**Weatherproof three-pole rotary isolator: product brief**

**Who needs it**
- Electricians fit it beside pumps, fans and air conditioners, indoors or out.
- Service staff switch the load off by hand and lock it off before they touch it.

**Electrical duty**
- Three poles, 32 A, 500 V, 50 Hz, AC-22A to IEC 60947-3; 6 kV impulse withstand.
- Earth and neutral pass through unswitched and need a place to be joined.

**Safety in use**
- A slow or hesitant hand must not draw out the arc.
- If a contact has welded, the switch must neither reach OFF nor lock there.
- Locks at OFF with two padlocks, shackles up to 8 mm.
- Turning effort at most 1.5 N·m; the end stops survive 3 N·m.

**Installation**
- Flat wall, 4 to 5 mm screws.
- Copper conductors, 4 to 16 mm².
- Conduit threads to IEC 60423: one M32 x 1.5 on one side, two M25 x 1.5 on the opposite side. Unused entries stay sealed.
- Condensation can be drained where the site needs it.

**Environment**
- IP66, −25 to +40 °C.

**Size and mass**
- Within 120 x 120 mm on the wall and 125 mm deep, over everything that sticks out.
- At most 600 g.

**Business**
- 50,000 a year.
- Factory cost at most €9, packed.

**Design reasoning**

**What the duty asks for**

Three things drive the design: 32 A through a sealed box, a 16 mm² wire that has to bend inside it, and a hand that can't be trusted to turn quickly. For 6 kV impulse I want at least 5.5 mm of air across an open pole. The load cases are 3 N·m on the knob at its stops, the same torque against a welded contact, and 2 N·m on a terminal screw.

**Where the switch sits**

The obvious place is the box floor, with a shaft up to the knob. At the 120 mm limit, less plug heads and walls, the room is about 101 mm long. A 71 mm switch module leaves 15 mm at each end. A 16 mm² wire is about 7 mm over its insulation and wants a bend radius near 28 mm, so this fails.

I hang the module from the lid instead. Its terminals face the wall, with 31.5 mm between their funnels and the floor, and the box is empty while the conduit goes in. The knob's stem drives the module directly. The price is that wires must be long enough to open the lid, and must fold back as it shuts.

**Plastic or aluminium**

The box's floor and double walls hold about 98 cm³. In aluminium of the same thickness they would add about 98 x 1.5 = 147 g to a 518 g product, which breaks the 600 g limit. Thinner walls could win that back, but the metal would still need earthing. Box, lid and knob are flame-retardant polycarbonate, which stays tough at −25 °C; for outdoor sun the grade must also be UV-stabilised, which isn't specified yet.

**Breaking the current**

Each pole has a copper bridge that opens two gaps in series. A carrier that slides 5.3 mm works all three bridges. The first 1.5 mm takes up spring overtravel and play takes 0.1 mm, which leaves about 3.7 mm a gap and 7.3 mm a pole.

The bridge is 1.5 x 8 mm: 32 / 12 = 2.7 A/mm², and about 3.5 where the spring's half-sheared peg thins it. The brass leg under the wire is 1.5 x 6.6 mm: 3.2 A/mm². Each contact spring is 3.5 mm short of its free length at 1.7 N/mm, so it gives 6 N a bridge, or 3 N on each pair of silver-faced tips.

**Taking the hand out of it**

A plain crank on the stem is cheapest. But a hand that takes 5 s over the turn would part the contacts at about 1 mm/s and hold an arc. So two sprung struts stand between a cam on the stem and a separate rocker. They hold the rocker on its stop until the cam's arms are almost in line with it, which they are at 54.5° of the knob's 75°. Then they throw it 34°, and its crank pin slides the carrier.

The springs give 20 N at rest and 47 N in line. Through the geometry that is 0.36 N·m on the rocker at ON, against 18 N x 8.6 mm = 0.15 N·m from the contact springs. The peak at the knob is about 0.5 N·m, which leaves 1 N·m for friction.

The struts lie flat, in a space 7.4 mm high. Stood along the stem, their 23.4 mm length would add 16 mm and, with the same room for wires, take the product to 126 mm deep.

**A welded contact**

If the rocker can't move, a dog on the cam meets a tooth on the carrier at 53° and pushes it by hand. If the weld holds, the carrier stops after its 1.5 mm of overtravel. At the dog's 6.5 mm radius that is 13° more, so the knob stops near 66°, short of OFF. At 3 N·m the dog presses the tooth with 3 / 0.0065 = 460 N; whether tooth, cam and stem bear that, and how far they twist, must be calculated before release.

**Knob, stops and locks**

Lugs under the knob meet lugs in the lid at a mean radius of 23 mm. At 3 N·m each of the two pairs carries 65 N, about 7 MPa at the root. Excess torque at either end stays out of the module. At OFF two 10 x 9 mm windows in the knob line up with two in the lid's collar. They run beside the grip bar, so a shackle can use the length of the finger pocket.

A separate red pointer would need another mould and another fitting step. The €9 aim decides against it: the pointer is raised and moulded with the knob, in one colour.

**Terminals**

A screw that turns on the wire cuts strands. Here an M5 screw pushes a brass pressure plate, which clamps the wire against the fixed contact inside a brass cage. The jaw opens to 5.5 mm for 16 mm². I take 2.4 kN at 2 N·m. The cage's 4 mm back wall spans 7.2 mm and sees 95 MPa if its ends are held rigidly, or 190 MPa if they are free. Half-hard C360 yields near 310 MPa but annealed near 125, so the bar must be ordered half hard. A cage folded from strip would have a seam in this load path, so it is sawn from drawn bar and broached as a closed frame.

**Keeping water out**

The lid presses a 2 mm silicone gasket onto a bead on the box. Shoulders on the lid screws land on brass inserts at 25% squeeze, so a strong arm can't crush the seal. The screws stand in blind columns outside the wiring room. A 12 x 2 mm O-ring in a 1.6 mm radial gap seals the stem at 20%, and a washer under each plug is squeezed 20%. Wall-screw cups and drains are closed by 1.2 mm skins; only those needed are drilled, and caps cover the screws. A cap is no seal, so a rubber-faced washer, 9.5 mm across and 2 mm thick, goes under each wall screw's head. Its rubber has a 3 mm hole, which stretches over the screw. In the 9 mm cup a cap with a 5.2 mm skirt would leave only 3.8 mm for head and washer together, so the skirt is 3.2 mm: that leaves 2 mm for the washer and 3.8 mm for the head.

**How the pieces are made**

- **Box, lid, knob:** injection moulded, with slides for entries and padlock windows. The box's entries are then tapped. Its wall is cored from the back into two skins, because a solid wall over 6 mm thick would sink.
- **Module housing, cover, tray, carrier, rocker:** glass-filled nylon, which stays stiff near warm terminals. The cam is glass-filled PBT and the struts are acetal.
- **Fixed contacts, bridges, pressure plates:** progressive dies, with bends near one thickness in radius.
- **Screws:** cold headed with rolled threads.
- **Gasket:** compression moulded. **Rating plate:** die-cut film. **Plugs, caps:** injection moulded. **Springs:** coiled stainless wire.
- **Bought:** contact tips, inserts, O-ring, stem clip, tapping screws, plug washers, wall-screw washers.

The module's cover snaps on, which saves four screws and serves the cost aim.

**Order of assembly**

1. Rivet the tips to bridges and fixed contacts; hook each plate onto its screw in the cage.
2. Put the struts on the cam and press the rocker over them. Drop this unit into the housing, then the tray.
3. Add carrier, fixed contacts, bridges with springs, and terminals; snap on the cover.
4. Stick the rating plate to the lid. Roll the O-ring onto the knob's stem, then fit knob and clip, gasket, module and lid screws. One of the module's four screws is offset, so it fits only one way round.
5. Fit inserts, washers and plugs to the box, pack the caps and wall-screw washers, and close the lid.

**Check against the brief**

The shutters called for below, and the thicker collar they need, aren't in the model yet.

| Target | Verdict |
|---|---|
| 32 A, 500 V, AC-22A | To be tested; 3 N a tip pair is modest for fault currents |
| 6 kV impulse | To be tested; an open bridge stands 3.2 mm from each terminal, 6.4 mm in all; as an isolator it must also stand about 9.8 kV at sea level across its open contacts, and if it can't, the bridges' ends must stand further from the terminals and the carrier's stroke must grow |
| Earth and neutral | Not shown: there is a ribbed seat on each side wall, one for the installer's earth connector and one for neutral, but each is only about 9 mm wide; a connector for 16 mm² has to be chosen and tried there |
| Slow hand | To be tested: the struts throw the contacts, but their speed is unproven |
| Welded contact | Missed in part: an 8 mm shackle is blocked, but the windows still overlap by about 6 mm, so a thinner one may enter; before release, shutters that stay locked until full OFF have to keep it out, at the price of more parts and a thicker collar, since the knob clears the present one by only 0.5 mm; how the last 9° of the knob's turn frees them has still to be worked out |
| Two 8 mm padlocks | Windows pass them; swinging the bow up is to be tested |
| Effort 1.5 N·m | 0.5 N·m from springs; friction to be tested |
| Stops 3 N·m | Met: about 7 MPa, or 14 if one pair of lugs takes it all; polycarbonate yields near 60 |
| Wall screws 4 to 5 mm | Met for heads up to 9.8 mm across and 3.8 mm high |
| 4 to 16 mm² | 16 mm² stranded, up to 5.3 mm across, fits with 0.2 mm to spare; grip on 4 mm² to be tested, since with the jaw 1 mm open only 3.4 mm of thread is engaged; a 28 mm bend to the wire's centre needs 28 + 3.5 = 31.5 mm, all there is under the funnels, so the fold is to be tried, and the box deepened if it jams |
| Conduit threads | Met: one M32 x 1.5, two M25 x 1.5 opposite, 6.2 mm of thread in each; the plugs' seal awaits the IP66 test |
| Drainage | Met: two knock-outs, but a box with one opened is no longer IP66; where a site needs both, the installer leaves them shut and fits a bought IP66 drain plug, which isn't packed with the product, in a spare lower entry |
| IP66, −25 to +40 °C | To be tested; 0.2 mm of error in the lid's stack moves the gasket's squeeze by 10 points, and each drilled wall hole relies on the washer under its screw's head |
| 120 x 120 x 125 mm | Met: 101 x 107 x 110 mm, over plugs and knob |
| 600 g | Met: 518 g |
| €9 | Not costed; the one-colour knob and snapped cover serve it, but the wall-screw washers, and the shutters still to be added, work against it; pieces, tools and packing need pricing at 50,000 a year |

design.py (build123d, millimetres) builds the pieces and their assembly, and ends with product, the parts list, where each made piece names the folder of its shop programs. Its other words: bodies: what moves as one, the first standing still; joins: how the copies of a body hold; joints: a tree, each at 0 in the pose drawn; after: joints that move first; holds_by: the pair that keeps a setting, or hand, or load; loose: taken away before the rest moves; stops: copies that meet at the end of a range; loops: pins that close a linkage; followers: pushed along until they touch; springs: their two ends; order: each copy with the way it comes from, and how far; show: about six seconds of the product at work; stands: false if it is held, hung or bolted down; mounted: what a wall, door or bench holds; comes_out: pulls right out; along: threaded on before the wire is fixed; yearly: how many are made in a year; spec: the ratings, loads, sizes and flows of such a product; turn: leaves its place by turning; aside: pushed off its place meanwhile; tools: tool points with their payload. Part 1 of 2:

FILE: design.py
"""Weatherproof three-pole rotary isolator, 32 A 500 V, IP66."""
from math import atan2, copysign, cos, degrees, radians, sin, sqrt, tan

from build123d import *


DRAFT, PLAY, RIB, WALL = 0.6, 0.1, 1.6, 2
SLOPE = tan(radians(DRAFT))
SIDES = (-1, 1)
CUT = Mode.SUBTRACT

# Back box: z = 0 is its back.
BOX_W, BOX_H, BOX_R = 101, 63, 7
LIP_W, LEDGE_Z, ROOM_W = 98.9, 60, 88.6
BEAD_W, BEAD_H = 1, 0.5
BACK_Z, FLOOR_Z = 4, 6.5
HOLLOW_OUT, HOLLOW_IN, HOLLOW_Z = 96.8, 91.8, 57  # the double wall is cored from the back
SCREW_PITCH, COLUMN_R = 84, 4.4
COLUMN_CORE, CORE_AT, CORE_Z = 8.8, 43.4, 44
INSERT_D, INSERT_L, INSERT_Z, INSERT_MOUTH = 4.8, 7, 54, 6
CUP_PAIR, CUP_D, CUP_BORE, CUP_PIT = ((27.3, 33.6), (37.5, 21.2)), 13, 10, 6
CUP_Z, CUP_SEAT_Z, SKIN_Z = 17.5, 8.5, 5.2
DRAIN_X, DRAIN_Y, DRAIN_D, DRAIN_Z, ARCH_H = 17.5, 40.5, 6.5, 10, 7.8
EARTH_X, EARTH_EDGE, EARTH_L, EARTH_D, WEB = -39.5, -34.3, 22, 6.6, 1.3
SPRUE_D, LEADER_W, LEADER_H, LEADER_X = 5, 5, 1.5, 8
ENTRY_Y, ENTRY_L, ENTRY_PITCH, ENTRY_LAND, PLUG_HEAD, PLUG_BRIM = 50.4, 6.2, 1.5, 3, 2.3, 2
NEAR_D, NEAR_L, NEAR_Z = 32, 12, 26  # IEC 60423 M32 x 1.5
FAR_D, FAR_L, FAR_X, FAR_Z = 25, 8.5, 20, 33  # IEC 60423 M25 x 1.5
PLUG_SLOT, PLUG_TURN = (10.5, 2.6, 2.2), 115
WASHER_T, SQUEEZE = 1, 0.2
WALL_WASHER_D, WALL_WASHER_T, STEEL_HOLE, RUBBER_HOLE = 9.5, 2, 5.2, 3  # the rubber stretches over a 4 to 5 mm screw
LARGE_CAP_H, LARGE_BRIM_D, SMALL_CAP_H, SMALL_BRIM_D, SMALL_BRIM_T, CAP_WALL = 4, 11.4, 4, 8.3, 0.6, 0.8
CAP_GRIP, CAP_BEAD, PRY_W = 0.05, 0.6, 2.5

# Lid and all that it carries: the origin is where the knob's axis meets the lid's face, +z points into the box.
LID_W, LID_H, LID_R, LID_Y, LID_WALL, LID_T = 96.8, 31, 5.7, 6, 4, 2.5  # the rim is wide enough to back the gasket over the bead
LID_SCREW_D, LID_SCREW_PITCH, LID_THREAD_L, SINK_D, SINK_H, CORNER_BOSS = 3.5, 0.6, 6.5, 7.5, 9, 10.8
HEAD_D, HEAD_H, HEAD_R, RECESS_L, RECESS_H = 6.6, 2.6, 1.2, 3.6, 1.8
SHANK_D, RELIEF_D, RELIEF_L, GASKET_SQUEEZE = 4.3, 2.8, 0.9, 0.25
SINK_FLOOR, BOSS_BORE, GASKET_HOLE = 4, 6.8, 3.9  # the gasket's tight holes keep the screws captive
LID_RIB_X, LID_RIB_END, CORNER_RIB_H = 11, 41.5, 16
SPOT_X, SPOT_YS, SPOT_D, SPOT_H = 36, (6, 21), 7, 0.2
CORNER_LINE, LINE_W, ENGRAVE = 34.4, 1, 0.4
PANEL_Y, PANEL_H, PANEL_X, PANEL_W, PLATE_W, PLATE_T = 35, 16, 26, 14, 34, 0.3
DIVIDER_Y, MARK_Y, MARK = 37.3, 40.2, 3.8
COLLAR_D, COLLAR_BORE, COLLAR_H, DISH_Z = 60, 55.6, 11, 4.5
HUB_D, HUB_Z, GLAND_D, GLAND_H, GLAND_LEAD, LEAD_ANGLE = 19.5, 8.5, 15.2, 3.3, 1.2, 20
LUG_IN, LUG_OUT, LUG_ANGLE = 20, 26.5, 8
LOCK_W, LOCK_H, LOCK_X, LOCK_Z = 10, 9, 13.5, -4.7  # windows for two 8 mm shackles
GASKET_W, GASKET_T, GASKET_LIP, GASKET_OPEN, GASKET_CORNER = 97.8, 2, 3.5, 86, 12

THROW = 75
KNOB_D, KNOB_H, KNOB_RIM_H, KNOB_BODY, BRIM_Z = 59, 17, 13.5, 54.6, -11.4
GRIP_D, GRIP_R, BAR_W = 49.4, 5, 10.5
FLUTE_FROM, FLUTE_TO, FLUTE_END, FLUTE_WAIST = -24, 14.5, 4.5, 1.6
POINTER_FROM, POINTER_TO, POINTER_W = 17.2, 24.6, 5.8
STEM_D, STEM_END, STEM_FLATS, STEM_BORE, FLATS_Z, STEM_Z = 12, 11, 8.4, 4.4, 11.5, 19
CLIP_GROOVE, CLIP_D, CLIP_T, CORD = 10, 20, 1.2, 2

POLE_PITCH, TERMINAL_X = 18.8, 20.7
POLES, GAPS = (-POLE_PITCH, 0, POLE_PITCH), (-POLE_PITCH / 2, POLE_PITCH / 2)
HOUSING_Z, DECK_Z, FLANGE_Z = 10.5, 37, 39
BAY_L, BAY_W, FLANGE_L, FLANGE_W, FLANGE_R = 67.2, 53.6, 77.2, 71, 8
WELL_X, WELL_KEY_X, WELL_Y, WELL_D, WELL_BORE, WELL_Z = 25, 20.3, 31.7, 10.6, 7.9, 15.6
WELLS = (-WELL_X, -WELL_Y), (WELL_X, -WELL_Y), (WELL_X, WELL_Y), (-WELL_KEY_X, WELL_Y)  # one is offset, so the module fits one way round
PILOT_D, BOSS_D, CLEAR_D = 2.9, 8, 4  # for ST 3.5 screws
CROSS_X, CROSS_PITCH, CROSS_Y, CROSS_L, CROSS_Z = 33.2, 9.5, 31.4, 5.8, 45
FLANGE_RIB_PITCH, EJECTOR_PITCH = 9, 10
COVER_L, COVER_W, COVER_Z, COVER_WALL = 70.6, 53.2, 52.5, 1.9
FUNNEL_W, FUNNEL_H, FUNNEL_IN, MOUTH = 15, 2.5, 10.6, 7.4
OBLONG_L, OBLONG_W, OBLONG_H = 51.4, 13.8, 0.6
GAUGE_X, GAUGE_Y, GAUGE_L, ARROW_R = -9.6, -16.5, 16, 0.9
NOTCH_X, NOTCH_W = 33, 3.4
ARM_T, BARB, CATCH_Z = 2.4, 1.5, 18

# Quick make and break: two sprung struts stand between the knob's cam and a rocker, and hold the rocker on its stops until
# the cam's arms come into line with it. They then throw it over, whatever the hand does, and its crank pin slides the carrier.
# Pivots, guides and the stem's O-ring are greased.
MECH_Z, TRAY_Z, PARTITION_Z = HOUSING_Z + WALL, 22, 42
BED_Z, ROCKER_Z = TRAY_Z + WALL, TRAY_Z - PLAY - WALL
CAM_Z = (MECH_Z + ROCKER_Z) / 2
JOURNAL_D, CAM_HUB, CAM_R, CAM_T, EYE_R, TRUNNION_D, DOG_ANGLE = 13, 16, 9.5, 3, 1.9, 2.2, 53
SWING, ROCKER_R, ROCKER_END, ROCKER_SIDE, NOSE_R = 34, 27.6, 30.4, 14.6, 1
CRANK_R, PIN_D, PIN_Z = 9, 4, 27
SLEEVE_D, SLEEVE_SEAT, ROD_D, ROD_SEAT, GUIDE_L = 4.6, 3.2, 2.4, 2.1, 12.2
CARRIER_W, CARRIER_FROM, FLAG_Z = 8, -26.5, 40.4
YOKE_T, TOOTH_IN, TOOTH_OUT, TOOTH_L = 3.7, 2.4, 7, 3.2
CONTACT_Z, STRIP_T, STRIP_H, STRIP_W, STRIP_BEND = 32.9, 1.5, 8, 6.6, 1.2
STRIP_X, STRIP_END, TIP_X, BRIDGE_L, BRIDGE_R, OVERTRAVEL = 16.2, 6, 9.5, 26, 3, 1.5  # an open bridge stands 3.2 or more from each terminal
KEY_IN, KEY_OUT, KEY_H, KEY_R = 4.3, 7, 1.4, 0.4
TIP_D, TIP_H, TIP_SHANK, TIP_HOLE, PEG_D, PEG_H = 7, 1.5, 3.5, 3.6, 4, 0.7
CAGE_X, CAGE_Z, CAGE_W, CAGE_H, WIRE_Z = 12.1, 40.5, 11, 8.5, 34
CAGE_BACK, TUNNEL_L, TUNNEL_W, TUNNEL_R, CAGE_NUT = 4, 10, 7.2, 0.5, 5
JAW_GAP, JAW_T, JAW_W, JAW_FLAP, JAW_TRAVEL = 1, 0.8, 6.8, 9, 4.5
JAW_FOLD_Z, JAW_FOLD_R, KEYHOLE_DROP = 38.5, 0.65, 1.6
CLAMP_D, CLAMP_PITCH, CLAMP_L, ACCESS_D = 5, 0.8, 10, 5.4
NECK_D, NECK_L, BUTTON_D, BUTTON_L, DRIVE_W, DRIVE_H = 3.2, 1.2, 4, 1.1, 1, 1.4

CORNERS = [(i * SCREW_PITCH / 2, j * SCREW_PITCH / 2) for j in SIDES for i in SIDES]
LID_CORNERS = [(x, y + LID_Y) for x, y in CORNERS]
CUPS = [(i * x, j * y) for x, y in CUP_PAIR for i in SIDES for j in SIDES]
ENTRIES = [(Plane((0, -ENTRY_Y, NEAR_Z), (1, 0, 0), (0, -1, 0)), NEAR_D),
           *[(Plane((i * FAR_X, ENTRY_Y, FAR_Z), (1, 0, 0), (0, 1, 0)), FAR_D) for i in SIDES]]
SHANK_L = LID_H - SINK_H + GASKET_T * (1 - GASKET_SQUEEZE) + LEDGE_Z + BEAD_H - INSERT_Z
PIN_X, PIN_Y = CRANK_R * cos(radians(SWING / 2)), -CRANK_R * sin(radians(SWING / 2))
TRUNNION, NOSE = Vector(CAM_R, 0, CAM_Z).rotate(Axis.Z, THROW / 2), Vector(ROCKER_R, 0, CAM_Z).rotate(Axis.Z, -SWING / 2)
STRUT = NOSE - TRUNNION
STROKE = -2 * PIN_Y
FIXED_Y = -STRIP_W / 2 - STRIP_BEND
BRIDGE_Y = FIXED_Y + 2 * TIP_H
CAGE_L, TUNNEL_X = CAGE_BACK + TUNNEL_L + CAGE_NUT, CAGE_X + CAGE_BACK + TUNNEL_L / 2
JAW_X = STRIP_X + STRIP_T + JAW_GAP
CAGE_TOP, CLAMP_Z, CLAMP_X = CAGE_Z + CAGE_H, CAGE_Z + CAGE_H / 2, JAW_X + JAW_T + CLAMP_L
TOGGLE_SPRING = {"wire": 1, "outer": 7, "active_coils": 8, "free_length": 22,
                 "fitted_length": round(STRUT.length - SLEEVE_SEAT - ROD_SEAT, 2)}  # 20 N at rest, 47 N in line
CONTACT_SPRING = {"wire": 0.5, "outer": 5, "active_coils": 3.5, "free_length": 9, "fitted_length": 5.5}  # 6 N when closed
SPRING_Y = BRIDGE_Y + STRIP_T
SEAT_Y = SPRING_Y + CONTACT_SPRING["fitted_length"]


def level(z):
    return Plane.XY.offset(z)


def drafted(sketch, z0, z1, mode=Mode.ADD, taper=DRAFT):
    """Extrudes a sketch from height z0 to z1, up or down, narrowing by the draft."""
    solids = [Solid.extrude(face, (0, 0, abs(z1 - z0))) for face in sketch.faces()]
    if taper:
        solids = [solid.draft(solid.faces().sort_by(Axis.Z)[1:-1], Plane.XY, taper) for solid in solids]
    add([Pos(0, 0, z0) * (solid if z1 > z0 else solid.mirror(Plane.XY)) for solid in solids], mode=mode)


def block(x0, x1, y0, y1, z0, z1, mode=Mode.ADD, xs=(1,), ys=(1,), rows=(0,)):
    """Drafted ribs or pockets, mirrored by the signs in xs and ys, and repeated at each y in rows."""
    with BuildSketch() as outline:
        with Locations([(i * (x0 + x1) / 2, row + j * (y0 + y1) / 2) for i in xs for j in ys for row in rows]):
            Rectangle(abs(x1 - x0), abs(y1 - y0))
    drafted(outline.sketch, z0, z1, mode)


def pad(length, width, radius, z0, z1, mode=Mode.ADD, at=((0, 0),), taper=DRAFT):
    """Drafted pads or pockets with round corners."""
    with BuildSketch() as outline:
        with Locations(*at):
            RectangleRounded(length, width, radius)
    drafted(outline.sketch, z0, z1, mode, taper)


def post(diameter, z0, z1, mode=Mode.ADD, at=((0, 0),), taper=DRAFT):
    """Drafted round bosses or holes."""
    with BuildSketch() as outline:
        with Locations(*at):
            Circle(diameter / 2)
    drafted(outline.sketch, z0, z1, mode, taper)


def stop_lugs(angle, z0, z1):
    """Two opposed lugs with radial faces."""
    corners = [Vector(r, 0).rotate(Axis.Z, side * LUG_ANGLE / 2) for r, side in ((LUG_IN, -1), (LUG_OUT, -1), (LUG_OUT, 1), (LUG_IN, 1))]
    with BuildSketch(level(z0)) as outline:
        with PolarLocations(0, 2, angle):
            Polygon(*corners, align=None)
    extrude(outline.sketch, z1 - z0)


def lock_windows():
    """The two padlock windows, as solids that narrow inward. They run beside the grip bar, so a shackle has the pocket's whole length."""
    with BuildPart() as windows:
        for turn in (0, 180):
            with BuildSketch(Plane.XZ.rotated((0, 0, turn)).offset(COLLAR_D / 2)):
                with Locations((-LOCK_X, LOCK_Z)):
                    RectangleRounded(LOCK_W, LOCK_H, 3)
            extrude(amount=-16, taper=DRAFT)
    return windows.part


def dome(lift):
    """All that lies behind the knob's domed face, raised by lift."""
    rise = KNOB_H - KNOB_RIM_H
    radius = (KNOB_D**2 / 4 + rise**2) / (2 * rise)
    return Pos(0, 0, radius - KNOB_H - lift) * Rot(0, -90, 0) * Solid.make_sphere(radius)


def room(grown=0):
    """Outline of the wiring room, which passes inside the four screw columns."""
    with BuildSketch() as outline:
        Rectangle(ROOM_W + 2 * grown, ROOM_W + 2 * grown)
        with GridLocations(SCREW_PITCH + 2 * COLUMN_R, SCREW_PITCH + 2 * COLUMN_R, 2, 2):
            RectangleRounded(4 * COLUMN_R - 2 * grown, 4 * COLUMN_R - 2 * grown, COLUMN_R - grown, mode=CUT)
    return outline.sketch


def make_back_box(stock=0):
    feeds = [Vector(0, -ROOM_W / 2), *[Vector(i * LEADER_X, ROOM_W / 2) for i in SIDES]]
    with BuildPart() as hollow:  # between the two skins of the wall and inside the columns, clear of the entries
        pad(HOLLOW_OUT, HOLLOW_OUT, BOX_R - 2, 0, HOLLOW_Z)
        pad(HOLLOW_IN, HOLLOW_IN, 3, HOLLOW_Z, BACK_Z, CUT)
        post(2 * INSERT_D, HOLLOW_Z, CORE_Z, CUT, CORNERS)
        pad(COLUMN_CORE, COLUMN_CORE, 3, BACK_Z, CORE_Z, at=[(i * CORE_AT, j * CORE_AT) for i in SIDES for j in SIDES])
        for plane, d in ENTRIES:
            x, y, z = plane.origin
            radius, flare = d / 2 + PLUG_BRIM + 0.5, (BOX_H - z) * SLOPE
            with BuildSketch(Plane.XZ.offset(-y)):
                with Locations((x, z)):
                    Circle(radius)
                    Polygon((-radius, 0), (radius, 0), (radius + flare, BOX_H - z), (-radius - flare, BOX_H - z), align=None)
            extrude(amount=6, both=True, mode=CUT)
        pad(LEADER_W, 2 * ENTRY_L, 1, FAR_Z, BACK_Z - LEADER_H - 0.3, CUT, [1.1 * feed for feed in feeds])  # webs through which the entry bosses are packed
    with BuildPart() as box:
        pad(BOX_W, BOX_W, BOX_R, BOX_H, 0)
        pad(LIP_W, LIP_W, BOX_R - (BOX_W - LIP_W) / 2, BOX_H, LEDGE_Z, CUT)
        drafted(room(BEAD_W), LEDGE_Z, LEDGE_Z + BEAD_H, taper=0)  # sealing bead
        drafted(room(), LEDGE_Z + BEAD_H, FLOOR_Z, CUT)
        fillet(box.faces().filter_by(Plane.XY).sort_by(Axis.Z)[1].edges(), 0.8)
        add(hollow.part, mode=CUT)
        post(INSERT_MOUTH, LEDGE_Z, INSERT_Z, CUT, CORNERS)
        post(INSERT_D, INSERT_Z, INSERT_Z - INSERT_L - 1, CUT, CORNERS, taper=0)
        # wall-screw cups, tied in pairs and to the side walls
        post(CUP_D, FLOOR_Z, CUP_Z, at=CUPS)
        first, second = map(Vector, CUP_PAIR)
        along = second - first
        middle = (first + second) / 2 + along.normalized().rotate(Axis.Z, -90) * (CUP_D + CUP_BORE) / 4
        with BuildSketch(level(FLOOR_Z)):
            for i in SIDES:
                for j in SIDES:
                    with Locations((i * middle.X, j * middle.Y)):
                        Rectangle(along.length, WEB, rotation=-i * j * along.get_angle(Vector(1, 0)))
                    with Locations((i * (ROOM_W / 2 - 1), j * second.Y)):
                        Rectangle(2.5, 6)
        extrude(amount=CUP_Z - FLOOR_Z, taper=DRAFT)
        post(CUP_BORE, CUP_Z, CUP_SEAT_Z, CUT, CUPS)
        post(CUP_PIT, CUP_SEAT_Z, SKIN_Z, CUT, CUPS)
        post(CUP_D, BACK_Z, 0, at=CUPS)  # feet
        post(CUP_BORE, 0, BACK_Z, CUT, CUPS)
        post(SPRUE_D, BACK_Z, 0)  # stub of the sprue, and flow leaders from it to the webs
        for feed in feeds:
            with Locations(Plane((0, 0, BACK_Z), feed, (0, 0, 1))):
                Box(feed.length, LEADER_W + 1, LEADER_H, align=(Align.MIN, Align.CENTER, Align.MAX))
        # ribbed seats for an earth and a neutral connector, on opposite side walls
        for y in (-EARTH_L / 2, 0, EARTH_L / 2):
            block(-ROOM_W / 2, EARTH_EDGE, y - WEB / 2, y + WEB / 2, FLOOR_Z, CUP_Z, xs=SIDES)
        for x, top in ((EARTH_X, CUP_Z), (EARTH_EDGE, CUP_Z + 1.5)):
            pad(WEB, EARTH_L + 3, 0.5, FLOOR_Z, top, at=[(i * x, 0) for i in SIDES])
        seats = [(i * EARTH_X, 0) for i in SIDES]
        post(EARTH_D, FLOOR_Z, CUP_Z, at=seats)
        post(PILOT_D, CUP_Z, FLOOR_Z, CUT, seats)
        post(EARTH_D - 2, CUP_Z, CUP_Z - 1, CUT, seats, taper=30)
        # drain knock-outs, and their arches in the outer skin
        drains = [(i * DRAIN_X, -i * DRAIN_Y) for i in SIDES]
        post(DRAIN_D + WALL, FLOOR_Z, DRAIN_Z, at=drains)
        post(CUP_PIT, DRAIN_Z, SKIN_Z, CUT, drains)
        for i in SIDES:
            with BuildSketch(Plane.XZ.offset(i * BOX_W / 2)):
                with Locations((i * DRAIN_X, 0)):
                    Trapezoid(DRAIN_D + 0.3, 2 * ARCH_H, 89)
                fillet(vertices().group_by(Axis.Y)[-1], 3)
            extrude(amount=-i * (BOX_W - HOLLOW_IN - 2) / 2, mode=CUT)
        for plane, d in ENTRIES:  # conduit threads, each with a land that squares up the drafted wall
            with BuildSketch(plane):
                Circle(d / 2 + ENTRY_LAND)
            extrude(amount=-1)
            with Locations(plane):
                Hole((d - stock) / 2, ENTRY_L + 1)
    return box.part


def make_plug(d, length):
    slot_l, slot_w, slot_h = PLUG_SLOT
    with BuildPart() as plug:
        post(d + 2 * PLUG_BRIM, 0, PLUG_HEAD)
        fillet(plug.edges().group_by(Axis.Z)[-1], 0.4)
        post(d, 0, -length, taper=0)
        chamfer(plug.edges().group_by(Axis.Z)[0], 0.6)
        post(d - 4.6, -length, 0, CUT)
        fillet(plug.faces().filter_by(Plane.XY).sort_by_distance((0, 0, 0))[0].edges(), 0.6)
        pad(slot_l + 3, slot_w + 3, 1.5, 0, -RIB)
        pad(slot_l, slot_w, 0.3, PLUG_HEAD, PLUG_HEAD - slot_h, CUT)
    return plug.part


def make_plug_m32():
    return make_plug(NEAR_D, NEAR_L)


def make_plug_m25():
    return make_plug(FAR_D, FAR_L)


def make_cap(bore, height, brim_d, brim_t, pry=0):  # the skirt is clear of its bore but for one narrow bead, so a thumb seats it
    body, bead, inside = bore / 2 - PLAY, (bore + CAP_GRIP) / 2, bore / 2 - PLAY - CAP_WALL
    with BuildPart() as cap:
        with BuildSketch(Plane.XZ):
            Polygon((0, 0), (brim_d / 2, 0), (brim_d / 2, brim_t), (bead, brim_t), (body, brim_t + 3 * PLAY), (body - height * SLOPE, height - 2 * CAP_BEAD),
                    (bead, height - 1.5 * CAP_BEAD), (bead, height - CAP_BEAD / 2), (body - PLAY, height),
                    (inside, height), (inside - height * SLOPE, CAP_WALL), (0, CAP_WALL), align=None)
        revolve(axis=Axis.Z)
        if pry:  # notch for a blade
            with Locations((body + PLAY, 0)):
                Box(brim_d, pry, 2 * brim_t, align=(Align.MIN, Align.CENTER, Align.CENTER), mode=CUT)
    return cap.part


def make_large_cap():
    return make_cap(CUP_BORE, LARGE_CAP_H, LARGE_BRIM_D, CAP_WALL)


def make_small_cap():
    return make_cap(SINK_D, SMALL_CAP_H, SMALL_BRIM_D, SMALL_BRIM_T, PRY_W)


def make_lid():
    middle, inside, windows = [(0, LID_Y)], LID_W - 2 * LID_WALL, Rot(0, 0, -THROW / 2) * lock_windows()
    with BuildPart() as lid:
        pad(LID_W, LID_W, LID_R, LID_H, 0, at=middle)
        fillet(lid.edges().group_by(Axis.Z)[0], 0.7)
        pad(inside, inside, LID_R - LID_WALL, LID_H, LID_T, CUT, middle)
        fillet(lid.faces().filter_by(Plane.XY).sort_by(Axis.Z)[1].edges(), 0.8)
        post(CORNER_BOSS, LID_T, LID_H, at=LID_CORNERS)
        post(SINK_D, 0, SINK_H, CUT, LID_CORNERS)
        post(SMALL_BRIM_D + 3 * PLAY, 0, SMALL_BRIM_T, CUT, LID_CORNERS)  # seats for the brims of the caps
        post(SHANK_D + 4 * PLAY, SINK_H, SINK_H + SINK_FLOOR, CUT, LID_CORNERS)
        post(BOSS_BORE, LID_H, SINK_H + SINK_FLOOR, CUT, LID_CORNERS)
        with BuildSketch(level(LID_T)):  # wall ribs
            with Locations(*middle), PolarLocations(LID_RIB_END, 4), GridLocations(0, 2 * LID_RIB_X, 1, 2):
                Rectangle(inside / 2 + 1 - LID_RIB_END, WALL, align=(Align.MIN, Align.CENTER))
        extrude(amount=LID_H - LID_T, taper=DRAFT)
        with BuildSketch(level(LID_T)):  # corner ribs
            with Locations(*middle), PolarLocations(SCREW_PITCH / sqrt(2) - CORNER_BOSS / 2 - 1, 4, 45):
                Rectangle(4, RIB)
        extrude(amount=CORNER_RIB_H, taper=DRAFT)
        block(TERMINAL_X, inside / 2, -WEB / 2, WEB / 2, LID_T, LID_T + WALL, xs=SIDES, rows=(-WELL_Y, WELL_Y))
        post(SPOT_D, LID_T, LID_T - SPOT_H, CUT, [(i * SPOT_X, y) for i in SIDES for y in SPOT_YS])  # ejector marks
        post(BOSS_D, LID_T, HOUSING_Z, at=WELLS)  # module bosses
        post(PILOT_D, HOUSING_Z, WALL, CUT, WELLS, taper=0)
        # collar, dish and bearing of the knob
        post(COLLAR_D, 0, -COLLAR_H)
        post(COLLAR_D, LID_T, DISH_Z + LID_T)
        post(COLLAR_BORE, -COLLAR_H, DISH_Z, CUT)
        add(windows, mode=CUT)
        post(HUB_D, DISH_Z, WALL + PLAY)
        post(HUB_D - WALL, DISH_Z + LID_T, HUB_Z)
        post(STEM_D + 2 * PLAY, WALL, HUB_Z, CUT, taper=0)
        post(GLAND_D, WALL, WALL + GLAND_H, CUT, taper=0)
        post(GLAND_D + 2 * GLAND_LEAD * tan(radians(LEAD_ANGLE)), WALL, WALL + 2 * GLAND_LEAD, CUT, taper=LEAD_ANGLE)
        for side in SIDES:
            stop_lugs(side * (THROW / 2 + LUG_ANGLE), DISH_Z, WALL + 0.3)
        with BuildSketch():  # corner lines, and sunk panels with the two position marks
            with Locations(*middle):
                with GridLocations(LID_W, LID_W, 2, 2):
                    span = LID_W - 2 * CORNER_LINE
                    Rectangle(span + LINE_W, span + LINE_W)
                    Rectangle(span - LINE_W, span - LINE_W, mode=CUT)
                with Locations((0, PANEL_Y)):
                    RectangleRounded(PLATE_W, PANEL_H, 0.6)
                    with GridLocations(2 * PANEL_X, 0, 2, 1):
                        RectangleRounded(PANEL_W, PANEL_H, 0.6)
                with Locations((-PANEL_X, DIVIDER_Y), (PANEL_X, DIVIDER_Y)):
                    Rectangle(PANEL_W, LINE_W / 2, mode=CUT)
                with Locations((PANEL_X, MARK_Y)):
                    RectangleRounded(MARK, MARK, 0.8, mode=CUT)
                    Rectangle(MARK - 2 * LINE_W, MARK - 2 * LINE_W)
                with Locations((-PANEL_X, MARK_Y)):
                    Rectangle(LINE_W, MARK, mode=CUT)
                    with GridLocations(0, MARK - LINE_W, 1, 2):
                        Rectangle(3 * LINE_W, LINE_W, mode=CUT)
        extrude(amount=ENGRAVE, mode=CUT)
    return lid.part


def make_gasket():
    middle, face = [(0, LID_Y)], LID_H + GASKET_T
    with BuildPart() as gasket:
        pad(GASKET_W, GASKET_W, LID_R + (GASKET_W - LID_W) / 2, LID_H - GASKET_LIP, face, at=middle, taper=0)
        fillet(gasket.edges().group_by(Axis.Z)[-1], 0.5)
        pad(LID_W - 0.6, LID_W - 0.6, LID_R - 0.3, LID_H - GASKET_LIP, LID_H, CUT, middle, taper=0)  # the lip is stretched over the lid's rim
        with BuildSketch(level(LID_H)) as openings:
            with Locations(*middle):
                Rectangle(GASKET_OPEN, GASKET_OPEN)
            chamfer(openings.vertices(), GASKET_CORNER)
            with Locations(*LID_CORNERS):
                Circle(GASKET_HOLE / 2)
        extrude(amount=GASKET_T, mode=CUT)
    return gasket.part


def make_rating_plate():
    with BuildPart() as plate:
        pad(PLATE_W - 0.6, PANEL_H - 0.6, 0.5, 0, PLATE_T, taper=0)
    return plate.part


def make_knob():
    windows = lock_windows()
    with BuildSketch() as grips:
        Circle(GRIP_D / 2)
        Rectangle(BAR_W, KNOB_D, mode=CUT)
        fillet(grips.vertices(), GRIP_R)
    with BuildPart() as pockets:
        drafted(grips.sketch, -KNOB_H - 1, 0)
        fillet(pockets.edges().group_by(Axis.Z)[-1], 1.5)
    with BuildPart() as core:  # the bar is hollow from behind
        block(WALL - BAR_W / 2, BAR_W / 2 - WALL, GLAND_D / 2 - 0.1, GRIP_D / 2 - 4, WALL, -KNOB_H, ys=SIDES)
        post(8, WALL, -KNOB_H, at=[(0, side * (GRIP_D / 2 - 3.6)) for side in SIDES])
        add(dome(-LID_T), mode=Mode.INTERSECT)
    with BuildPart() as flute:
        with BuildSketch(level(-KNOB_H - 1)):
            with BuildLine():
                for side in SIDES:
                    ThreePointArc((side * FLUTE_END / 2, FLUTE_FROM), (side * FLUTE_WAIST / 2, (FLUTE_FROM + FLUTE_TO) / 2), (side * FLUTE_END / 2, FLUTE_TO))
                for y in (FLUTE_FROM, FLUTE_TO):
                    Line((-FLUTE_END / 2, y), (FLUTE_END / 2, y))
            make_face()
        extrude(amount=5, dir=(0, 0, 1))
        add(dome(-ENGRAVE), mode=CUT)
    with BuildPart() as pointer:  # moulded in one with the knob
        with BuildSketch(level(-KNOB_RIM_H)):
            Polygon((-POINTER_W / 2, POINTER_FROM), (POINTER_W / 2, POINTER_FROM), (0, POINTER_TO), align=None)
        extrude(amount=-4)
        add(dome(0.6), mode=Mode.INTERSECT)
    with BuildPart() as knob:
        post(KNOB_D, BRIM_Z, -KNOB_H - 1)
        add(dome(0), mode=Mode.INTERSECT)
        post(KNOB_BODY, BRIM_Z, WALL)
        add(pockets.part, mode=CUT)
        fillet(knob.faces().filter_by(GeomType.SPHERE).sort_by(SortBy.AREA)[-1].edges(), 0.8)
        add([core.part, flute.part, windows], mode=CUT)
        add(pointer.part)
        stop_lugs(0, WALL, DISH_Z - 0.3)
        post(GLAND_D - 0.4, WALL, WALL + GLAND_LEAD / 2)  # keeps the O-ring below the gland's lead-in
        post(STEM_D, WALL, FLATS_Z)
        chamfer(knob.edges().group_by(Axis.Z)[-1], 0.3)
        with BuildSketch(level(FLATS_Z)):  # driving flats
            Circle(STEM_END / 2)
            Rectangle(STEM_FLATS, STEM_D, mode=Mode.INTERSECT)
        extrude(amount=STEM_Z - FLATS_Z, taper=DRAFT)
        chamfer(knob.edges().group_by(Axis.Z)[-1], 0.6)
        with BuildSketch(level(HUB_Z)):  # groove for the DIN 6799 clip
            Circle(STEM_D)
            Circle(CLIP_GROOVE / 2, mode=CUT)
        extrude(amount=CLIP_T + 2 * PLAY, mode=CUT)
        pad(STEM_BORE, STEM_BORE + 2.4, 2.1, STEM_Z, LID_T - KNOB_H, CUT)
    return knob.part


def make_housing():
    bay_y = BAY_W / 2
    with BuildPart() as housing:
        pad(FLANGE_L, FLANGE_W, FLANGE_R, DECK_Z, FLANGE_Z)  # end flanges
        block(-FLANGE_L, FLANGE_L, -bay_y - PLAY, bay_y + PLAY, FLANGE_Z, DECK_Z, CUT)
        pad(FLANGE_L, BAY_W + WALL, 0.5, DECK_Z, DECK_Z - WALL)  # side ledges
        pad(BAY_L + 2 * WALL, BAY_W + 2 * WALL - 0.4, 3, DECK_Z, HOUSING_Z)
        pad(WALL, WELL_D - RIB, 0.9, DECK_Z, HOUSING_Z, at=[(k * FLANGE_RIB_PITCH, -CROSS_Y) for k in (-1, 0, 1)])
        post(WELL_D, DECK_Z, HOUSING_Z, at=WELLS)
        pad(BAY_L, BAY_W, 1, DECK_Z, MECH_Z, CUT)
        pad(WELL_BORE + 0.4, 2 * WELL_BORE + PLAY, WELL_BORE / 2, FLANGE_Z, DECK_Z, CUT, [(x, y + copysign(WELL_BORE / 2, y)) for x, y in WELLS])
        post(WELL_BORE, DECK_Z, WELL_Z, CUT, WELLS)
        post(CLEAR_D, WELL_Z, HOUSING_Z, CUT, WELLS)
        crosses = [(x, CROSS_Y) for x in (-CROSS_X, CROSS_X, *[(WELL_X - WELL_KEY_X) / 2 + (k - 1.5) * CROSS_PITCH for k in range(4)])]
        pad(CROSS_L, WEB, 0.5, FLANGE_Z, CROSS_Z, at=crosses)
        pad(WEB, CROSS_L, 0.5, FLANGE_Z, CROSS_Z, at=crosses)
        post(2.4, FLANGE_Z, CROSS_Z + 0.2, at=crosses)
        post(2.4, FLANGE_Z, FLANGE_Z - SPOT_H, CUT, [((k - 1.5) * EJECTOR_PITCH, -CROSS_Y) for k in range(4)])
        post(JOURNAL_D + 2 * PLAY, MECH_Z, HOUSING_Z, CUT, taper=0)
        block(TERMINAL_X - 3, TERMINAL_X + RIB + 3, ROCKER_SIDE, ROCKER_SIDE + WALL, MECH_Z, TRAY_Z, xs=SIDES, ys=SIDES)  # stops of the rocker
        block(TERMINAL_X, TERMINAL_X + RIB, ROCKER_SIDE + 1, bay_y + 0.5, MECH_Z, TRAY_Z, xs=SIDES, ys=SIDES)  # tray rests
        block(COVER_L / 2 + 0.3, FLANGE_L / 2 - 0.3, -WEB / 2, WEB / 2, DECK_Z, DECK_Z + 0.8, xs=SIDES, rows=POLES)  # ribs and forks on the side ledges
        block(COVER_L / 2 + 0.3, FLANGE_L / 2 - 0.3, -NOTCH_W / 2 - 1, NOTCH_W / 2 + 1, DECK_Z, FLANGE_Z, xs=SIDES, rows=GAPS)
        block(COVER_L / 2 + 1.5, FLANGE_L, -NOTCH_W / 2, NOTCH_W / 2, FLANGE_Z, DECK_Z, CUT, xs=SIDES, rows=GAPS)
        block(NOTCH_X - 1, FLANGE_L / 2 - 2, -NOTCH_W / 2 - 0.3, NOTCH_W / 2 + 0.3, HOUSING_Z, CATCH_Z + PLAY / 2, CUT, xs=SIDES, rows=GAPS)  # catch windows
        block(-CARRIER_W / 2 - 0.6, CARRIER_W / 2 + 0.6, bay_y - 1, FLANGE_W, HOUSING_Z, DECK_Z, CUT)  # room for the carrier
    return housing.part


def make_cover():
    ceiling, inner_x, cage_y, ledge_y, tip = COVER_Z - WALL, COVER_L / 2 - COVER_WALL, CAGE_W / 2 + PLAY, MOUTH / 2 + 0.3, CATCH_Z - 3.5
    terminals = [(i * TERMINAL_X, y) for i in SIDES for y in POLES]
    with BuildPart() as arms:  # snap arms under the four notches
        with BuildSketch(Plane.XZ):
            Polygon((NOTCH_X - ARM_T, DECK_Z), (NOTCH_X - ARM_T + 0.4, tip), (NOTCH_X - 0.2, tip), (NOTCH_X + BARB, CATCH_Z - 0.5),
                    (NOTCH_X + BARB, CATCH_Z), (NOTCH_X + (DECK_Z - CATCH_Z) * SLOPE, CATCH_Z), (NOTCH_X, DECK_Z), align=None)
            mirror(about=Plane.YZ)
        extrude(amount=POLE_PITCH, both=True)
        block(1, COVER_L, -NOTCH_W / 2, NOTCH_W / 2, DECK_Z, tip, Mode.INTERSECT, xs=SIDES, rows=GAPS)
    with BuildPart() as cover:
        pad(COVER_L, COVER_W, 2.5, DECK_Z, COVER_Z)
        fillet(cover.edges().group_by(Axis.Z)[-1], 0.5)
        with BuildSketch(level(COVER_Z)):
            SlotOverall(OBLONG_L, OBLONG_W, rotation=90)
        extrude(amount=OBLONG_H)
        fillet(cover.edges().group_by(Axis.Z)[-1], 0.4)
        pad(FUNNEL_W, FUNNEL_W, 3.6, ceiling, COVER_Z + FUNNEL_H, at=terminals)
        pad(FUNNEL_IN, FUNNEL_IN, 1.8, COVER_Z + FUNNEL_H, COVER_Z - 0.5, CUT, terminals, taper=5)
        fillet(cover.edges().group_by(Axis.Z)[-1], 0.8)
        pad(2 * inner_x, COVER_W - 2 * COVER_WALL, 1, DECK_Z, ceiling, CUT)
        pad(MOUTH, MOUTH, 0.8, COVER_Z, ceiling, CUT, terminals)
        with BuildSketch(level(COVER_Z)):  # gauge for the stripped length
            with Locations((GAUGE_X, GAUGE_Y)):
                Rectangle(LINE_W / 2, GAUGE_L)
                with GridLocations(0, GAUGE_L, 1, 2):
                    Rectangle(2 * LINE_W, LINE_W / 2)
                with PolarLocations(GAUGE_L / 2 - ARROW_R - LINE_W / 2, 2, 90):
                    RegularPolygon(ARROW_R, 3)
        extrude(amount=-ENGRAVE / 2, mode=CUT)
        # rails over the bridges, double walls between the poles, and ledges and stops round each cage
        block(CARRIER_W / 2 + 0.4, CARRIER_W / 2 + 0.4 + RIB, -cage_y - 1, cage_y + 1, ceiling, DECK_Z, xs=SIDES, rows=POLES)
        block(-inner_x - 1, inner_x + 1, RIB / 2 + 3 * PLAY, POLE_PITCH / 2 - cage_y, ceiling, DECK_Z, ys=SIDES, rows=GAPS)
        block(CAGE_X - 1, inner_x + 1, ledge_y, cage_y + 1, ceiling, CAGE_TOP + PLAY, xs=SIDES, ys=SIDES, rows=POLES)
        block(CAGE_X + CAGE_L + 2 * PLAY, inner_x + 1, ledge_y, cage_y + 1, ceiling, DECK_Z, xs=SIDES, ys=SIDES, rows=POLES)
        for y, z in ((cage_y + 1, CAGE_Z + 1), (FIXED_Y, DECK_Z)):  # its foot holds the fixed contact down
            block(CAGE_X - WALL, CAGE_X - PLAY, -cage_y - 1, y, ceiling, z, xs=SIDES, rows=POLES)
        with BuildSketch(*[Plane.YZ.offset(i * inner_x) for i in SIDES]):  # holes that pass a screwdriver but no finger
            with Locations([(y, CLAMP_Z) for y in POLES]):
                Circle(ACCESS_D / 2)
        extrude(amount=WALL, both=True, mode=CUT)
        block(-CARRIER_W / 2 - 0.2, CARRIER_W / 2 + 0.2, -COVER_W, 3 - COVER_W / 2, DECK_Z, FLAG_Z + 0.3, CUT)  # the carrier shows here at ON
        lean = (COVER_Z - DECK_Z) * SLOPE
        block(NOTCH_X - ARM_T - 0.3, inner_x + 1, -NOTCH_W, NOTCH_W, ceiling, DECK_Z, xs=SIDES, rows=GAPS)
        block(NOTCH_X - lean, COVER_L, -NOTCH_W / 2 - lean, NOTCH_W / 2 + lean, COVER_Z, DECK_Z, CUT, xs=SIDES, rows=GAPS)
        add(arms.part)
    return cover.part


def make_tray():
    half_l, half_w, track = BAY_L / 2 - 0.3, BAY_W / 2 - 0.3, CARRIER_W / 2 + PLAY
    inner, outer, side_y = STRIP_X - PLAY, STRIP_X + STRIP_T + PLAY, STRIP_W / 2 + PLAY
    back_y, end_y, seat_z = FIXED_Y - STRIP_T, -POLE_PITCH / 2, CONTACT_Z - STRIP_H / 2
    rest_y, jaw_x = TUNNEL_W / 2, JAW_X + JAW_TRAVEL + JAW_T
    nest = [(inner - WEB, inner, -STRIP_W / 2, side_y + RIB, CAGE_Z),  # slot of the fixed contact
            (inner - 1, outer + 0.5, side_y, side_y + 1, CAGE_Z),
            (outer, jaw_x, -rest_y - 1, rest_y + 1, WIRE_Z),  # wire stop under the whole of the open jaw
            (inner - 1, outer + 1, -RIB / 2, RIB / 2, seat_z),
            (inner - WEB, CAGE_X + CAGE_L, rest_y, rest_y + RIB, CAGE_Z),  # rests of the cage
            (outer, CAGE_X + CAGE_L, -rest_y - RIB, -rest_y, CAGE_Z),
            (outer, outer + RIB, end_y, -rest_y, DECK_Z),
            (inner - 2 * RIB, inner - RIB, end_y, back_y, DECK_Z),  # takes the contact force
            (inner - 2.8 * RIB, inner - 1.8 * RIB, end_y, FIXED_Y, seat_z)]
    with BuildPart() as tray:
        pad(2 * half_l, 2 * half_w, 1.2, TRAY_Z, BED_Z)
        for x0, x1, y0, y1, top in nest:
            block(x0, x1, y0, y1, BED_Z, top, xs=SIDES, rows=POLES)
        block(track, CAGE_X + CAGE_L + 1, -RIB / 2, RIB / 2, BED_Z, PARTITION_Z, xs=SIDES, rows=GAPS)  # walls between the poles
        block(track, track + RIB, POLE_PITCH / 2, half_w, BED_Z, PIN_Z, xs=SIDES, ys=SIDES)  # guides of the carrier
        pad(2 * half_l, 2 * half_w, 1.2, TRAY_Z, PARTITION_Z, Mode.INTERSECT)
        block(outer + RIB, jaw_x - RIB, -side_y, side_y, TRAY_Z, WIRE_Z - RIB, CUT, xs=SIDES, rows=POLES)
        post(JOURNAL_D + 2 * PLAY, TRAY_Z, BED_Z, CUT, taper=0)
        pad(PIN_D + 2, STROKE + PIN_D + 1, 1, TRAY_Z, BED_Z, CUT, [(CRANK_R - 0.6, 0)], taper=0)  # for the crank pin
        pad(TOOTH_OUT, STROKE + TOOTH_L + 0.5, 0.2, TRAY_Z, BED_Z, CUT, [(-TOOTH_OUT / 2 - 0.4, (STROKE + TOOTH_L - 0.3) / 2)], taper=0)  # for the carrier's tooth
        block(NOTCH_X - ARM_T - BARB - 0.2, BAY_L, -NOTCH_W / 2 - 0.6, NOTCH_W / 2 + 0.6, PARTITION_Z, TRAY_Z, CUT, xs=SIDES, rows=GAPS)  # room for the snap arms
    return tray.part


def make_cam():
    low, high = MECH_Z + PLAY, ROCKER_Z - PLAY
    with BuildSketch() as hub:
        Circle(CAM_HUB / 2)
        Rectangle(JOURNAL_D + PLAY, CAM_HUB, mode=Mode.INTERSECT)
    with BuildPart() as cam:
        drafted(hub.sketch, low, high, taper=0)
        post(JOURNAL_D, FLATS_Z + 2 * PLAY, BED_Z - PLAY, taper=0)
        with BuildSketch(level(CAM_Z)):  # arms, with trunnions for the struts
            SlotCenterToCenter(2 * CAM_R, 2 * EYE_R)
        extrude(amount=CAM_T / 2, both=True)
        post(TRUNNION_D, low + PLAY, high - PLAY, at=[(i * CAM_R, 0) for i in SIDES], taper=0)
        with BuildSketch(level(TRAY_Z - PLAY)):  # the half that is left meets the carrier's tooth if a contact has welded, so OFF is never shown falsely
            Rectangle(CAM_HUB, CAM_HUB, DOG_ANGLE - THROW / 2, align=(Align.CENTER, Align.MIN))
        extrude(amount=WALL, mode=CUT)
        with BuildSketch(level(FLATS_Z)):
            Circle(STEM_END / 2 + PLAY)
            Rectangle(STEM_FLATS + PLAY, JOURNAL_D, mode=Mode.INTERSECT)
        extrude(amount=STEM_Z + 0.5 - FLATS_Z, taper=DRAFT, mode=CUT)
    return cam.part


def lozenge(inset):
    """Outline of the rocker: each flank lies along x when it meets its stop."""
    with BuildSketch() as outline:
        Rectangle(2 * (ROCKER_END - inset), BAY_W)
        for side in SIDES:
            Rectangle(2 * BAY_L, 2 * (ROCKER_SIDE - inset), side * SWING / 2, mode=Mode.INTERSECT)
        fillet(outline.vertices(), 2.2 - inset)
    return outline.sketch


def make_rocker():
    low, high = MECH_Z + PLAY, TRAY_Z - PLAY
    with BuildPart() as rocker:
        drafted(lozenge(0), low, high)
        drafted(lozenge(RIB), low, ROCKER_Z, CUT)
        with BuildSketch(level(ROCKER_Z)):  # noses on which the struts rock
            with PolarLocations(ROCKER_R, 2):
                Circle(NOSE_R)
                Rectangle(WALL, WEB, align=(Align.MIN, Align.CENTER))
        extrude(amount=low + NOSE_R - ROCKER_Z)
        post(2 * NOSE_R, low + NOSE_R, low, at=[(i * ROCKER_R, 0) for i in SIDES], taper=30)  # lead-ins
        block(1.3, 1.3 + RIB, CAM_HUB / 2 + 0.3, ROCKER_SIDE - 1, ROCKER_Z, low, xs=SIDES, ys=SIDES)  # stop the cam's arms until the knob is in
        post(JOURNAL_D + 2 * PLAY, ROCKER_Z, high, CUT, taper=0)
        post(PIN_D, high, PIN_Z, at=[(CRANK_R, 0)], taper=0)
    return rocker.part


def make_strut_sleeve():  # its fork sits on the cam's trunnions, along y
    back, flange = EYE_R + 2 * PLAY, TOGGLE_SPRING["outer"]
    with BuildPart() as sleeve:
        with BuildSketch(Plane.XZ):
            SlotCenterPoint((0, back), (0, 0), SLEEVE_D)
            SlotCenterPoint((0, -back), (0, 0), TRUNNION_D + PLAY, mode=CUT)
        extrude(amount=flange / 2, both=True)
        Box(flange, CAM_T + 3 * PLAY, 2 * back, mode=CUT)
        post(flange, -TRUNNION_D / 2, back, Mode.INTERSECT, taper=0)
        post(flange, back, SLEEVE_SEAT, taper=0)
        post(SLEEVE_D, SLEEVE_SEAT, SLEEVE_SEAT + GUIDE_L)
        post(ROD_D + 2 * PLAY, SLEEVE_SEAT + GUIDE_L, back, CUT)
    return sleeve.part


def make_strut_rod():  # its groove sits on the rocker's nose, along y
    with BuildPart() as rod:
        post(TOGGLE_SPRING["outer"], NOSE_R / 2, ROD_SEAT, taper=0)
        pad(4 * NOSE_R, TOGGLE_SPRING["outer"] - 1.4, 0.3, ROD_SEAT, -2 * PLAY, taper=0)
        post(ROD_D, ROD_SEAT, ROD_SEAT + GUIDE_L)
        chamfer(rod.edges().group_by(Axis.Z)[-1], 0.3)
        Cylinder(NOSE_R + PLAY / 2, 2 * TOGGLE_SPRING["outer"], rotation=(90, 0, 0), mode=CUT)
    return rod.part


def make_carrier():
    half, low, top, core = CARRIER_W / 2, BED_Z + PLAY, DECK_Z - 2 * PLAY, CARRIER_W / 2 - RIB
    front, slot, end = BRIDGE_Y - OVERTRAVEL, PIN_D / 2 + PLAY, POLE_PITCH + SEAT_Y + RIB
    nest, sill = CONTACT_SPRING["outer"] / 2 + 0.2, CONTACT_Z - STRIP_H / 2 - PLAY
    with BuildPart() as carrier:
        block(-half, half, CARRIER_FROM, end, low, top)
        block(-half + 0.2, half - 0.2, CARRIER_FROM + 0.15, CARRIER_FROM + 1.2, top, FLAG_Z)  # position flag
        block(0, CRANK_R + PIN_D / 2, PIN_Y - slot - YOKE_T, PIN_Y + slot + YOKE_T, low, PIN_Z)  # fork for the crank pin; the tray's walls catch its overrun
        pad(2 * PIN_D, 2 * slot, 1.5, PIN_Z, low, CUT, [(PIN_X + PIN_D / 2 - 3 * PLAY, PIN_Y)], taper=0)
        block(-TOOTH_OUT, 0, -TOOTH_L, TOOTH_L, low, PIN_Z)  # tooth by which the cam breaks a weld
        block(-TOOTH_OUT, -TOOTH_IN, 0, TOOTH_L, low, TRAY_Z + PLAY)
        for y0, y1 in ((CARRIER_FROM + RIB, -POLE_PITCH / 2), (POLE_PITCH / 2, end - RIB)):
            block(-core, core, y0, y1, low, sill - WALL, CUT)
        block(-core / 2, core / 2, -POLE_PITCH, POLE_PITCH, low, sill - WALL, CUT)
        for y0, y1 in ((CARRIER_FROM + PLAY, front - POLE_PITCH), (SEAT_Y - POLE_PITCH, front), (SEAT_Y, front + POLE_PITCH)):
            block(PLAY - core, core - PLAY, y0 + RIB, y1 - RIB, low, top - RIB, CUT)
        block(-CARRIER_W, CARRIER_W, front - (top - sill) * SLOPE, SPRING_Y + 0.6, top, sill, CUT, rows=POLES)  # bridge windows
        block(-nest, nest, BRIDGE_Y, SEAT_Y + 0.06, top, CONTACT_Z - nest, CUT, rows=POLES)  # spring pockets, each with a ramp
        with BuildSketch(Plane.YZ):
            with Locations([(y + SEAT_Y, top) for y in POLES]):
                Polygon((0, 0), (0, -1.2), (0.7, 0), align=None)
        extrude(amount=nest - PLAY, both=True, mode=CUT)
    return carrier.part

def make_bridge():
    with BuildPart() as bridge:
        with BuildSketch() as blank:
            Rectangle(BRIDGE_L, STRIP_H)
            fillet(blank.vertices(), BRIDGE_R)
            with Locations((0, STRIP_H / 2)), GridLocations(KEY_IN + KEY_OUT, 0, 2, 1):  # lugs astride the carrier
                RectangleRounded(KEY_OUT - KEY_IN, 2 * KEY_H, KEY_R)
            with GridLocations(2 * TIP_X, 0, 2, 1):
                Circle(TIP_HOLE / 2, mode=CUT)
        extrude(amount=STRIP_T)
        post(PEG_D, STRIP_T, STRIP_T + PEG_H, taper=0)  # half-sheared peg that grips the spring
        post(PEG_D, 0, PEG_H, CUT, taper=0)
    return bridge.part


def make_right_contact():
    with BuildPart() as contact:
        with BuildSketch(level(CONTACT_Z)) as section:
            outer, back = STRIP_X + STRIP_T, FIXED_Y - STRIP_T
            Polygon((STRIP_END, back), (outer, back), (outer, STRIP_W / 2), (STRIP_X, STRIP_W / 2), (STRIP_X, FIXED_Y), (STRIP_END, FIXED_Y), align=None)
            fillet(section.vertices().sort_by_distance((outer, back))[0], STRIP_BEND + STRIP_T)
            fillet(section.vertices().sort_by_distance((STRIP_X, FIXED_Y))[0], STRIP_BEND)
        extrude(amount=STRIP_H / 2, both=True)
        with Locations((STRIP_X, 0, CONTACT_Z)):  # the leg that the wire is pressed on
            Box(STRIP_T, STRIP_W, CAGE_TOP - CONTACT_Z, align=(Align.MIN, Align.CENTER, Align.MIN))
        with Locations(Location((TIP_X, FIXED_Y, CONTACT_Z), (-90, 0, 0))):
            Hole(TIP_HOLE / 2, STRIP_T)
    return contact.part


def make_left_contact():
    return mirror(make_right_contact(), Plane.YZ)


def make_cage():  # a closed frame, which bears the screw's 2.4 kN at 2 N m
    with BuildPart() as cage:
        with BuildSketch(level(CAGE_Z)):
            with Locations((CAGE_X, 0)):
                Rectangle(CAGE_L, CAGE_W, align=(Align.MIN, Align.CENTER))
            with Locations((TUNNEL_X, 0)):
                RectangleRounded(TUNNEL_L, TUNNEL_W, TUNNEL_R, mode=CUT)
        extrude(amount=CAGE_H)
        with Locations(Location((CAGE_X + CAGE_L, 0, CLAMP_Z), (0, 90, 0))):
            Hole(CLAMP_D / 2, CAGE_NUT)
    return cage.part


def make_pressure_plate():  # its unbroken face presses the wire; the leg folded up behind it draws it back
    under, top = CAGE_TOP + 0.2, CAGE_TOP + 0.2 + JAW_T
    back, leg = JAW_X + JAW_T, JAW_X + JAW_T + 2 * JAW_FOLD_R
    with BuildPart() as plate:
        with BuildSketch(Plane.XZ) as section:
            Polygon((JAW_X, JAW_FOLD_Z), (back, JAW_FOLD_Z), (back, under), (JAW_X + JAW_FLAP, under), (JAW_X + JAW_FLAP, top), (JAW_X, top), align=None)
            fillet(section.vertices().sort_by_distance((JAW_X, top))[0], 2 * JAW_T)
            fillet(section.vertices().sort_by_distance((back, under))[0], JAW_T)
            with Locations((back + JAW_FOLD_R, JAW_FOLD_Z)):
                for radius, mode in ((JAW_FOLD_R + JAW_T, Mode.ADD), (JAW_FOLD_R, CUT)):
                    Circle(radius, mode=mode)
                    Rectangle(2 * radius, under - JAW_T - JAW_FOLD_Z, align=(Align.CENTER, Align.MIN), mode=mode)
        extrude(amount=JAW_W / 2, both=True)
        with BuildSketch(Plane.YZ.offset(leg)):  # keyhole for the screw's button
            with Locations((0, CLAMP_Z - KEYHOLE_DROP)):
                Circle(BUTTON_D / 2 + PLAY)
            SlotCenterPoint((0, CLAMP_Z - KEYHOLE_DROP / 2), (0, CLAMP_Z), NECK_D + 2 * PLAY)
        extrude(amount=JAW_T, mode=CUT)
    return plate.part


def make_terminal_screw():  # headless, so that it stays 1.2 inside the cover with the jaw wide open
    with BuildPart() as screw:
        post(CLAMP_D, 0, BUTTON_L + NECK_L - CLAMP_L, taper=0)
        post(NECK_D, 0, -CLAMP_L, taper=0)
        post(BUTTON_D, -CLAMP_L, BUTTON_L - CLAMP_L, taper=0)
        Box(2 * CLAMP_D, DRIVE_W, 2 * DRIVE_H, mode=CUT)
    return screw.part


def make_lid_screw():
    with BuildPart() as screw:
        post(HEAD_D, 0, HEAD_H, taper=0)
        fillet(screw.edges().group_by(Axis.Z)[-1], HEAD_R)
        post(SHANK_D, 0, -SHANK_L, taper=0)  # its shoulder comes up hard on the insert and so stops the gasket's squeeze
        post(RELIEF_D, -SHANK_L, -SHANK_L - RELIEF_L, taper=0)
        post(LID_SCREW_D, -SHANK_L - RELIEF_L, -SHANK_L - LID_THREAD_L, taper=0)
        with BuildSketch(level(HEAD_H)):  # slot and cross recess, with straight flanks
            with PolarLocations(0, 2, angular_range=180):
                Rectangle(RECESS_L, DRIVE_W)
        extrude(amount=-RECESS_H, mode=CUT)
        with Locations((0, 0, HEAD_H)):
            Box(2 * HEAD_D, DRIVE_W, RECESS_H, mode=CUT)
    return screw.part


def make_spring(sizes):
    with BuildPart() as spring:
        post(sizes["outer"], 0, sizes["fitted_length"], taper=0)
        post(sizes["outer"] - 2 * sizes["wire"], 0, sizes["fitted_length"], CUT, taper=0)
    return spring.part


def make_toggle_spring():
    return make_spring(TOGGLE_SPRING)


def make_contact_spring():
    return make_spring(CONTACT_SPRING)


def make_contact_tip():
    with BuildPart() as tip:
        post(TIP_D, 0, TIP_H, taper=0)
        fillet(tip.edges().group_by(Axis.Z)[-1], 0.8)
        post(TIP_HOLE, 0, -STRIP_T, taper=0)
        post(1.5 * TIP_SHANK, -STRIP_T, -STRIP_T - 0.6, taper=0)
    return tip.part


def make_module_screw(d=3.5, length=13, head_d=6.6, head_h=2.9, point=1.4):
    with BuildPart() as screw:
        post(head_d, 0, head_h, taper=0)
        fillet(screw.edges().group_by(Axis.Z)[-1], head_h / 2)
        post(d, 0, -length, taper=0)
        chamfer(screw.edges().group_by(Axis.Z)[0], point)
        for plane in (Plane.XZ, Plane.YZ):  # cross recess
            with BuildSketch(plane):
                Polygon((-0.55 * d, head_h), (0, 0.3), (0.55 * d, head_h), align=None)
            extrude(amount=0.45, both=True, mode=CUT)
    return screw.part


def make_insert():
    with BuildPart() as insert:
        post(INSERT_D, 0, -INSERT_L, taper=0)
        post(LID_SCREW_D, 0, -INSERT_L, CUT, taper=0)
    return insert.part


def make_washer(d):
    with BuildPart() as washer:
        post(d + 2 * PLUG_BRIM - 0.4, 0, WASHER_T, taper=0)
        post(d, 0, WASHER_T, CUT, taper=0)
    return washer.part


def make_wall_washer():  # rubber below, steel above
    with BuildPart() as washer:
        post(WALL_WASHER_D, 0, WALL_WASHER_T, taper=0)
        post(RUBBER_HOLE, 0, WALL_WASHER_T, CUT, taper=0)
        post(STEEL_HOLE, WALL_WASHER_T / 2, WALL_WASHER_T, CUT, taper=0)
    return washer.part


def make_o_ring():
    with BuildPart() as ring:
        Torus((STEM_D + CORD) / 2, CORD / 2)
    return ring.part


def make_clip():
    with BuildPart() as clip:
        with BuildSketch():
            Circle(CLIP_D / 2)
            Circle(CLIP_GROOVE / 2, mode=CUT)
            Rectangle(CLIP_D, 0.85 * CLIP_GROOVE, align=(Align.MIN, Align.CENTER), mode=CUT)
        extrude(amount=CLIP_T)
    return clip.part


LAID, LAID_TURN, RISE, LIFT = Vector(-107.5, -4, KNOB_H), -1.5, 60, 90
SCREWS_BACK = SINK_H + SHANK_L - LID_H - GASKET_T
SHUT = Vector(0, 0, INSERT_Z + SHANK_L + SINK_H)
FLIP = Vector(0, 1).rotate(Axis.Z, LAID_TURN / 2)
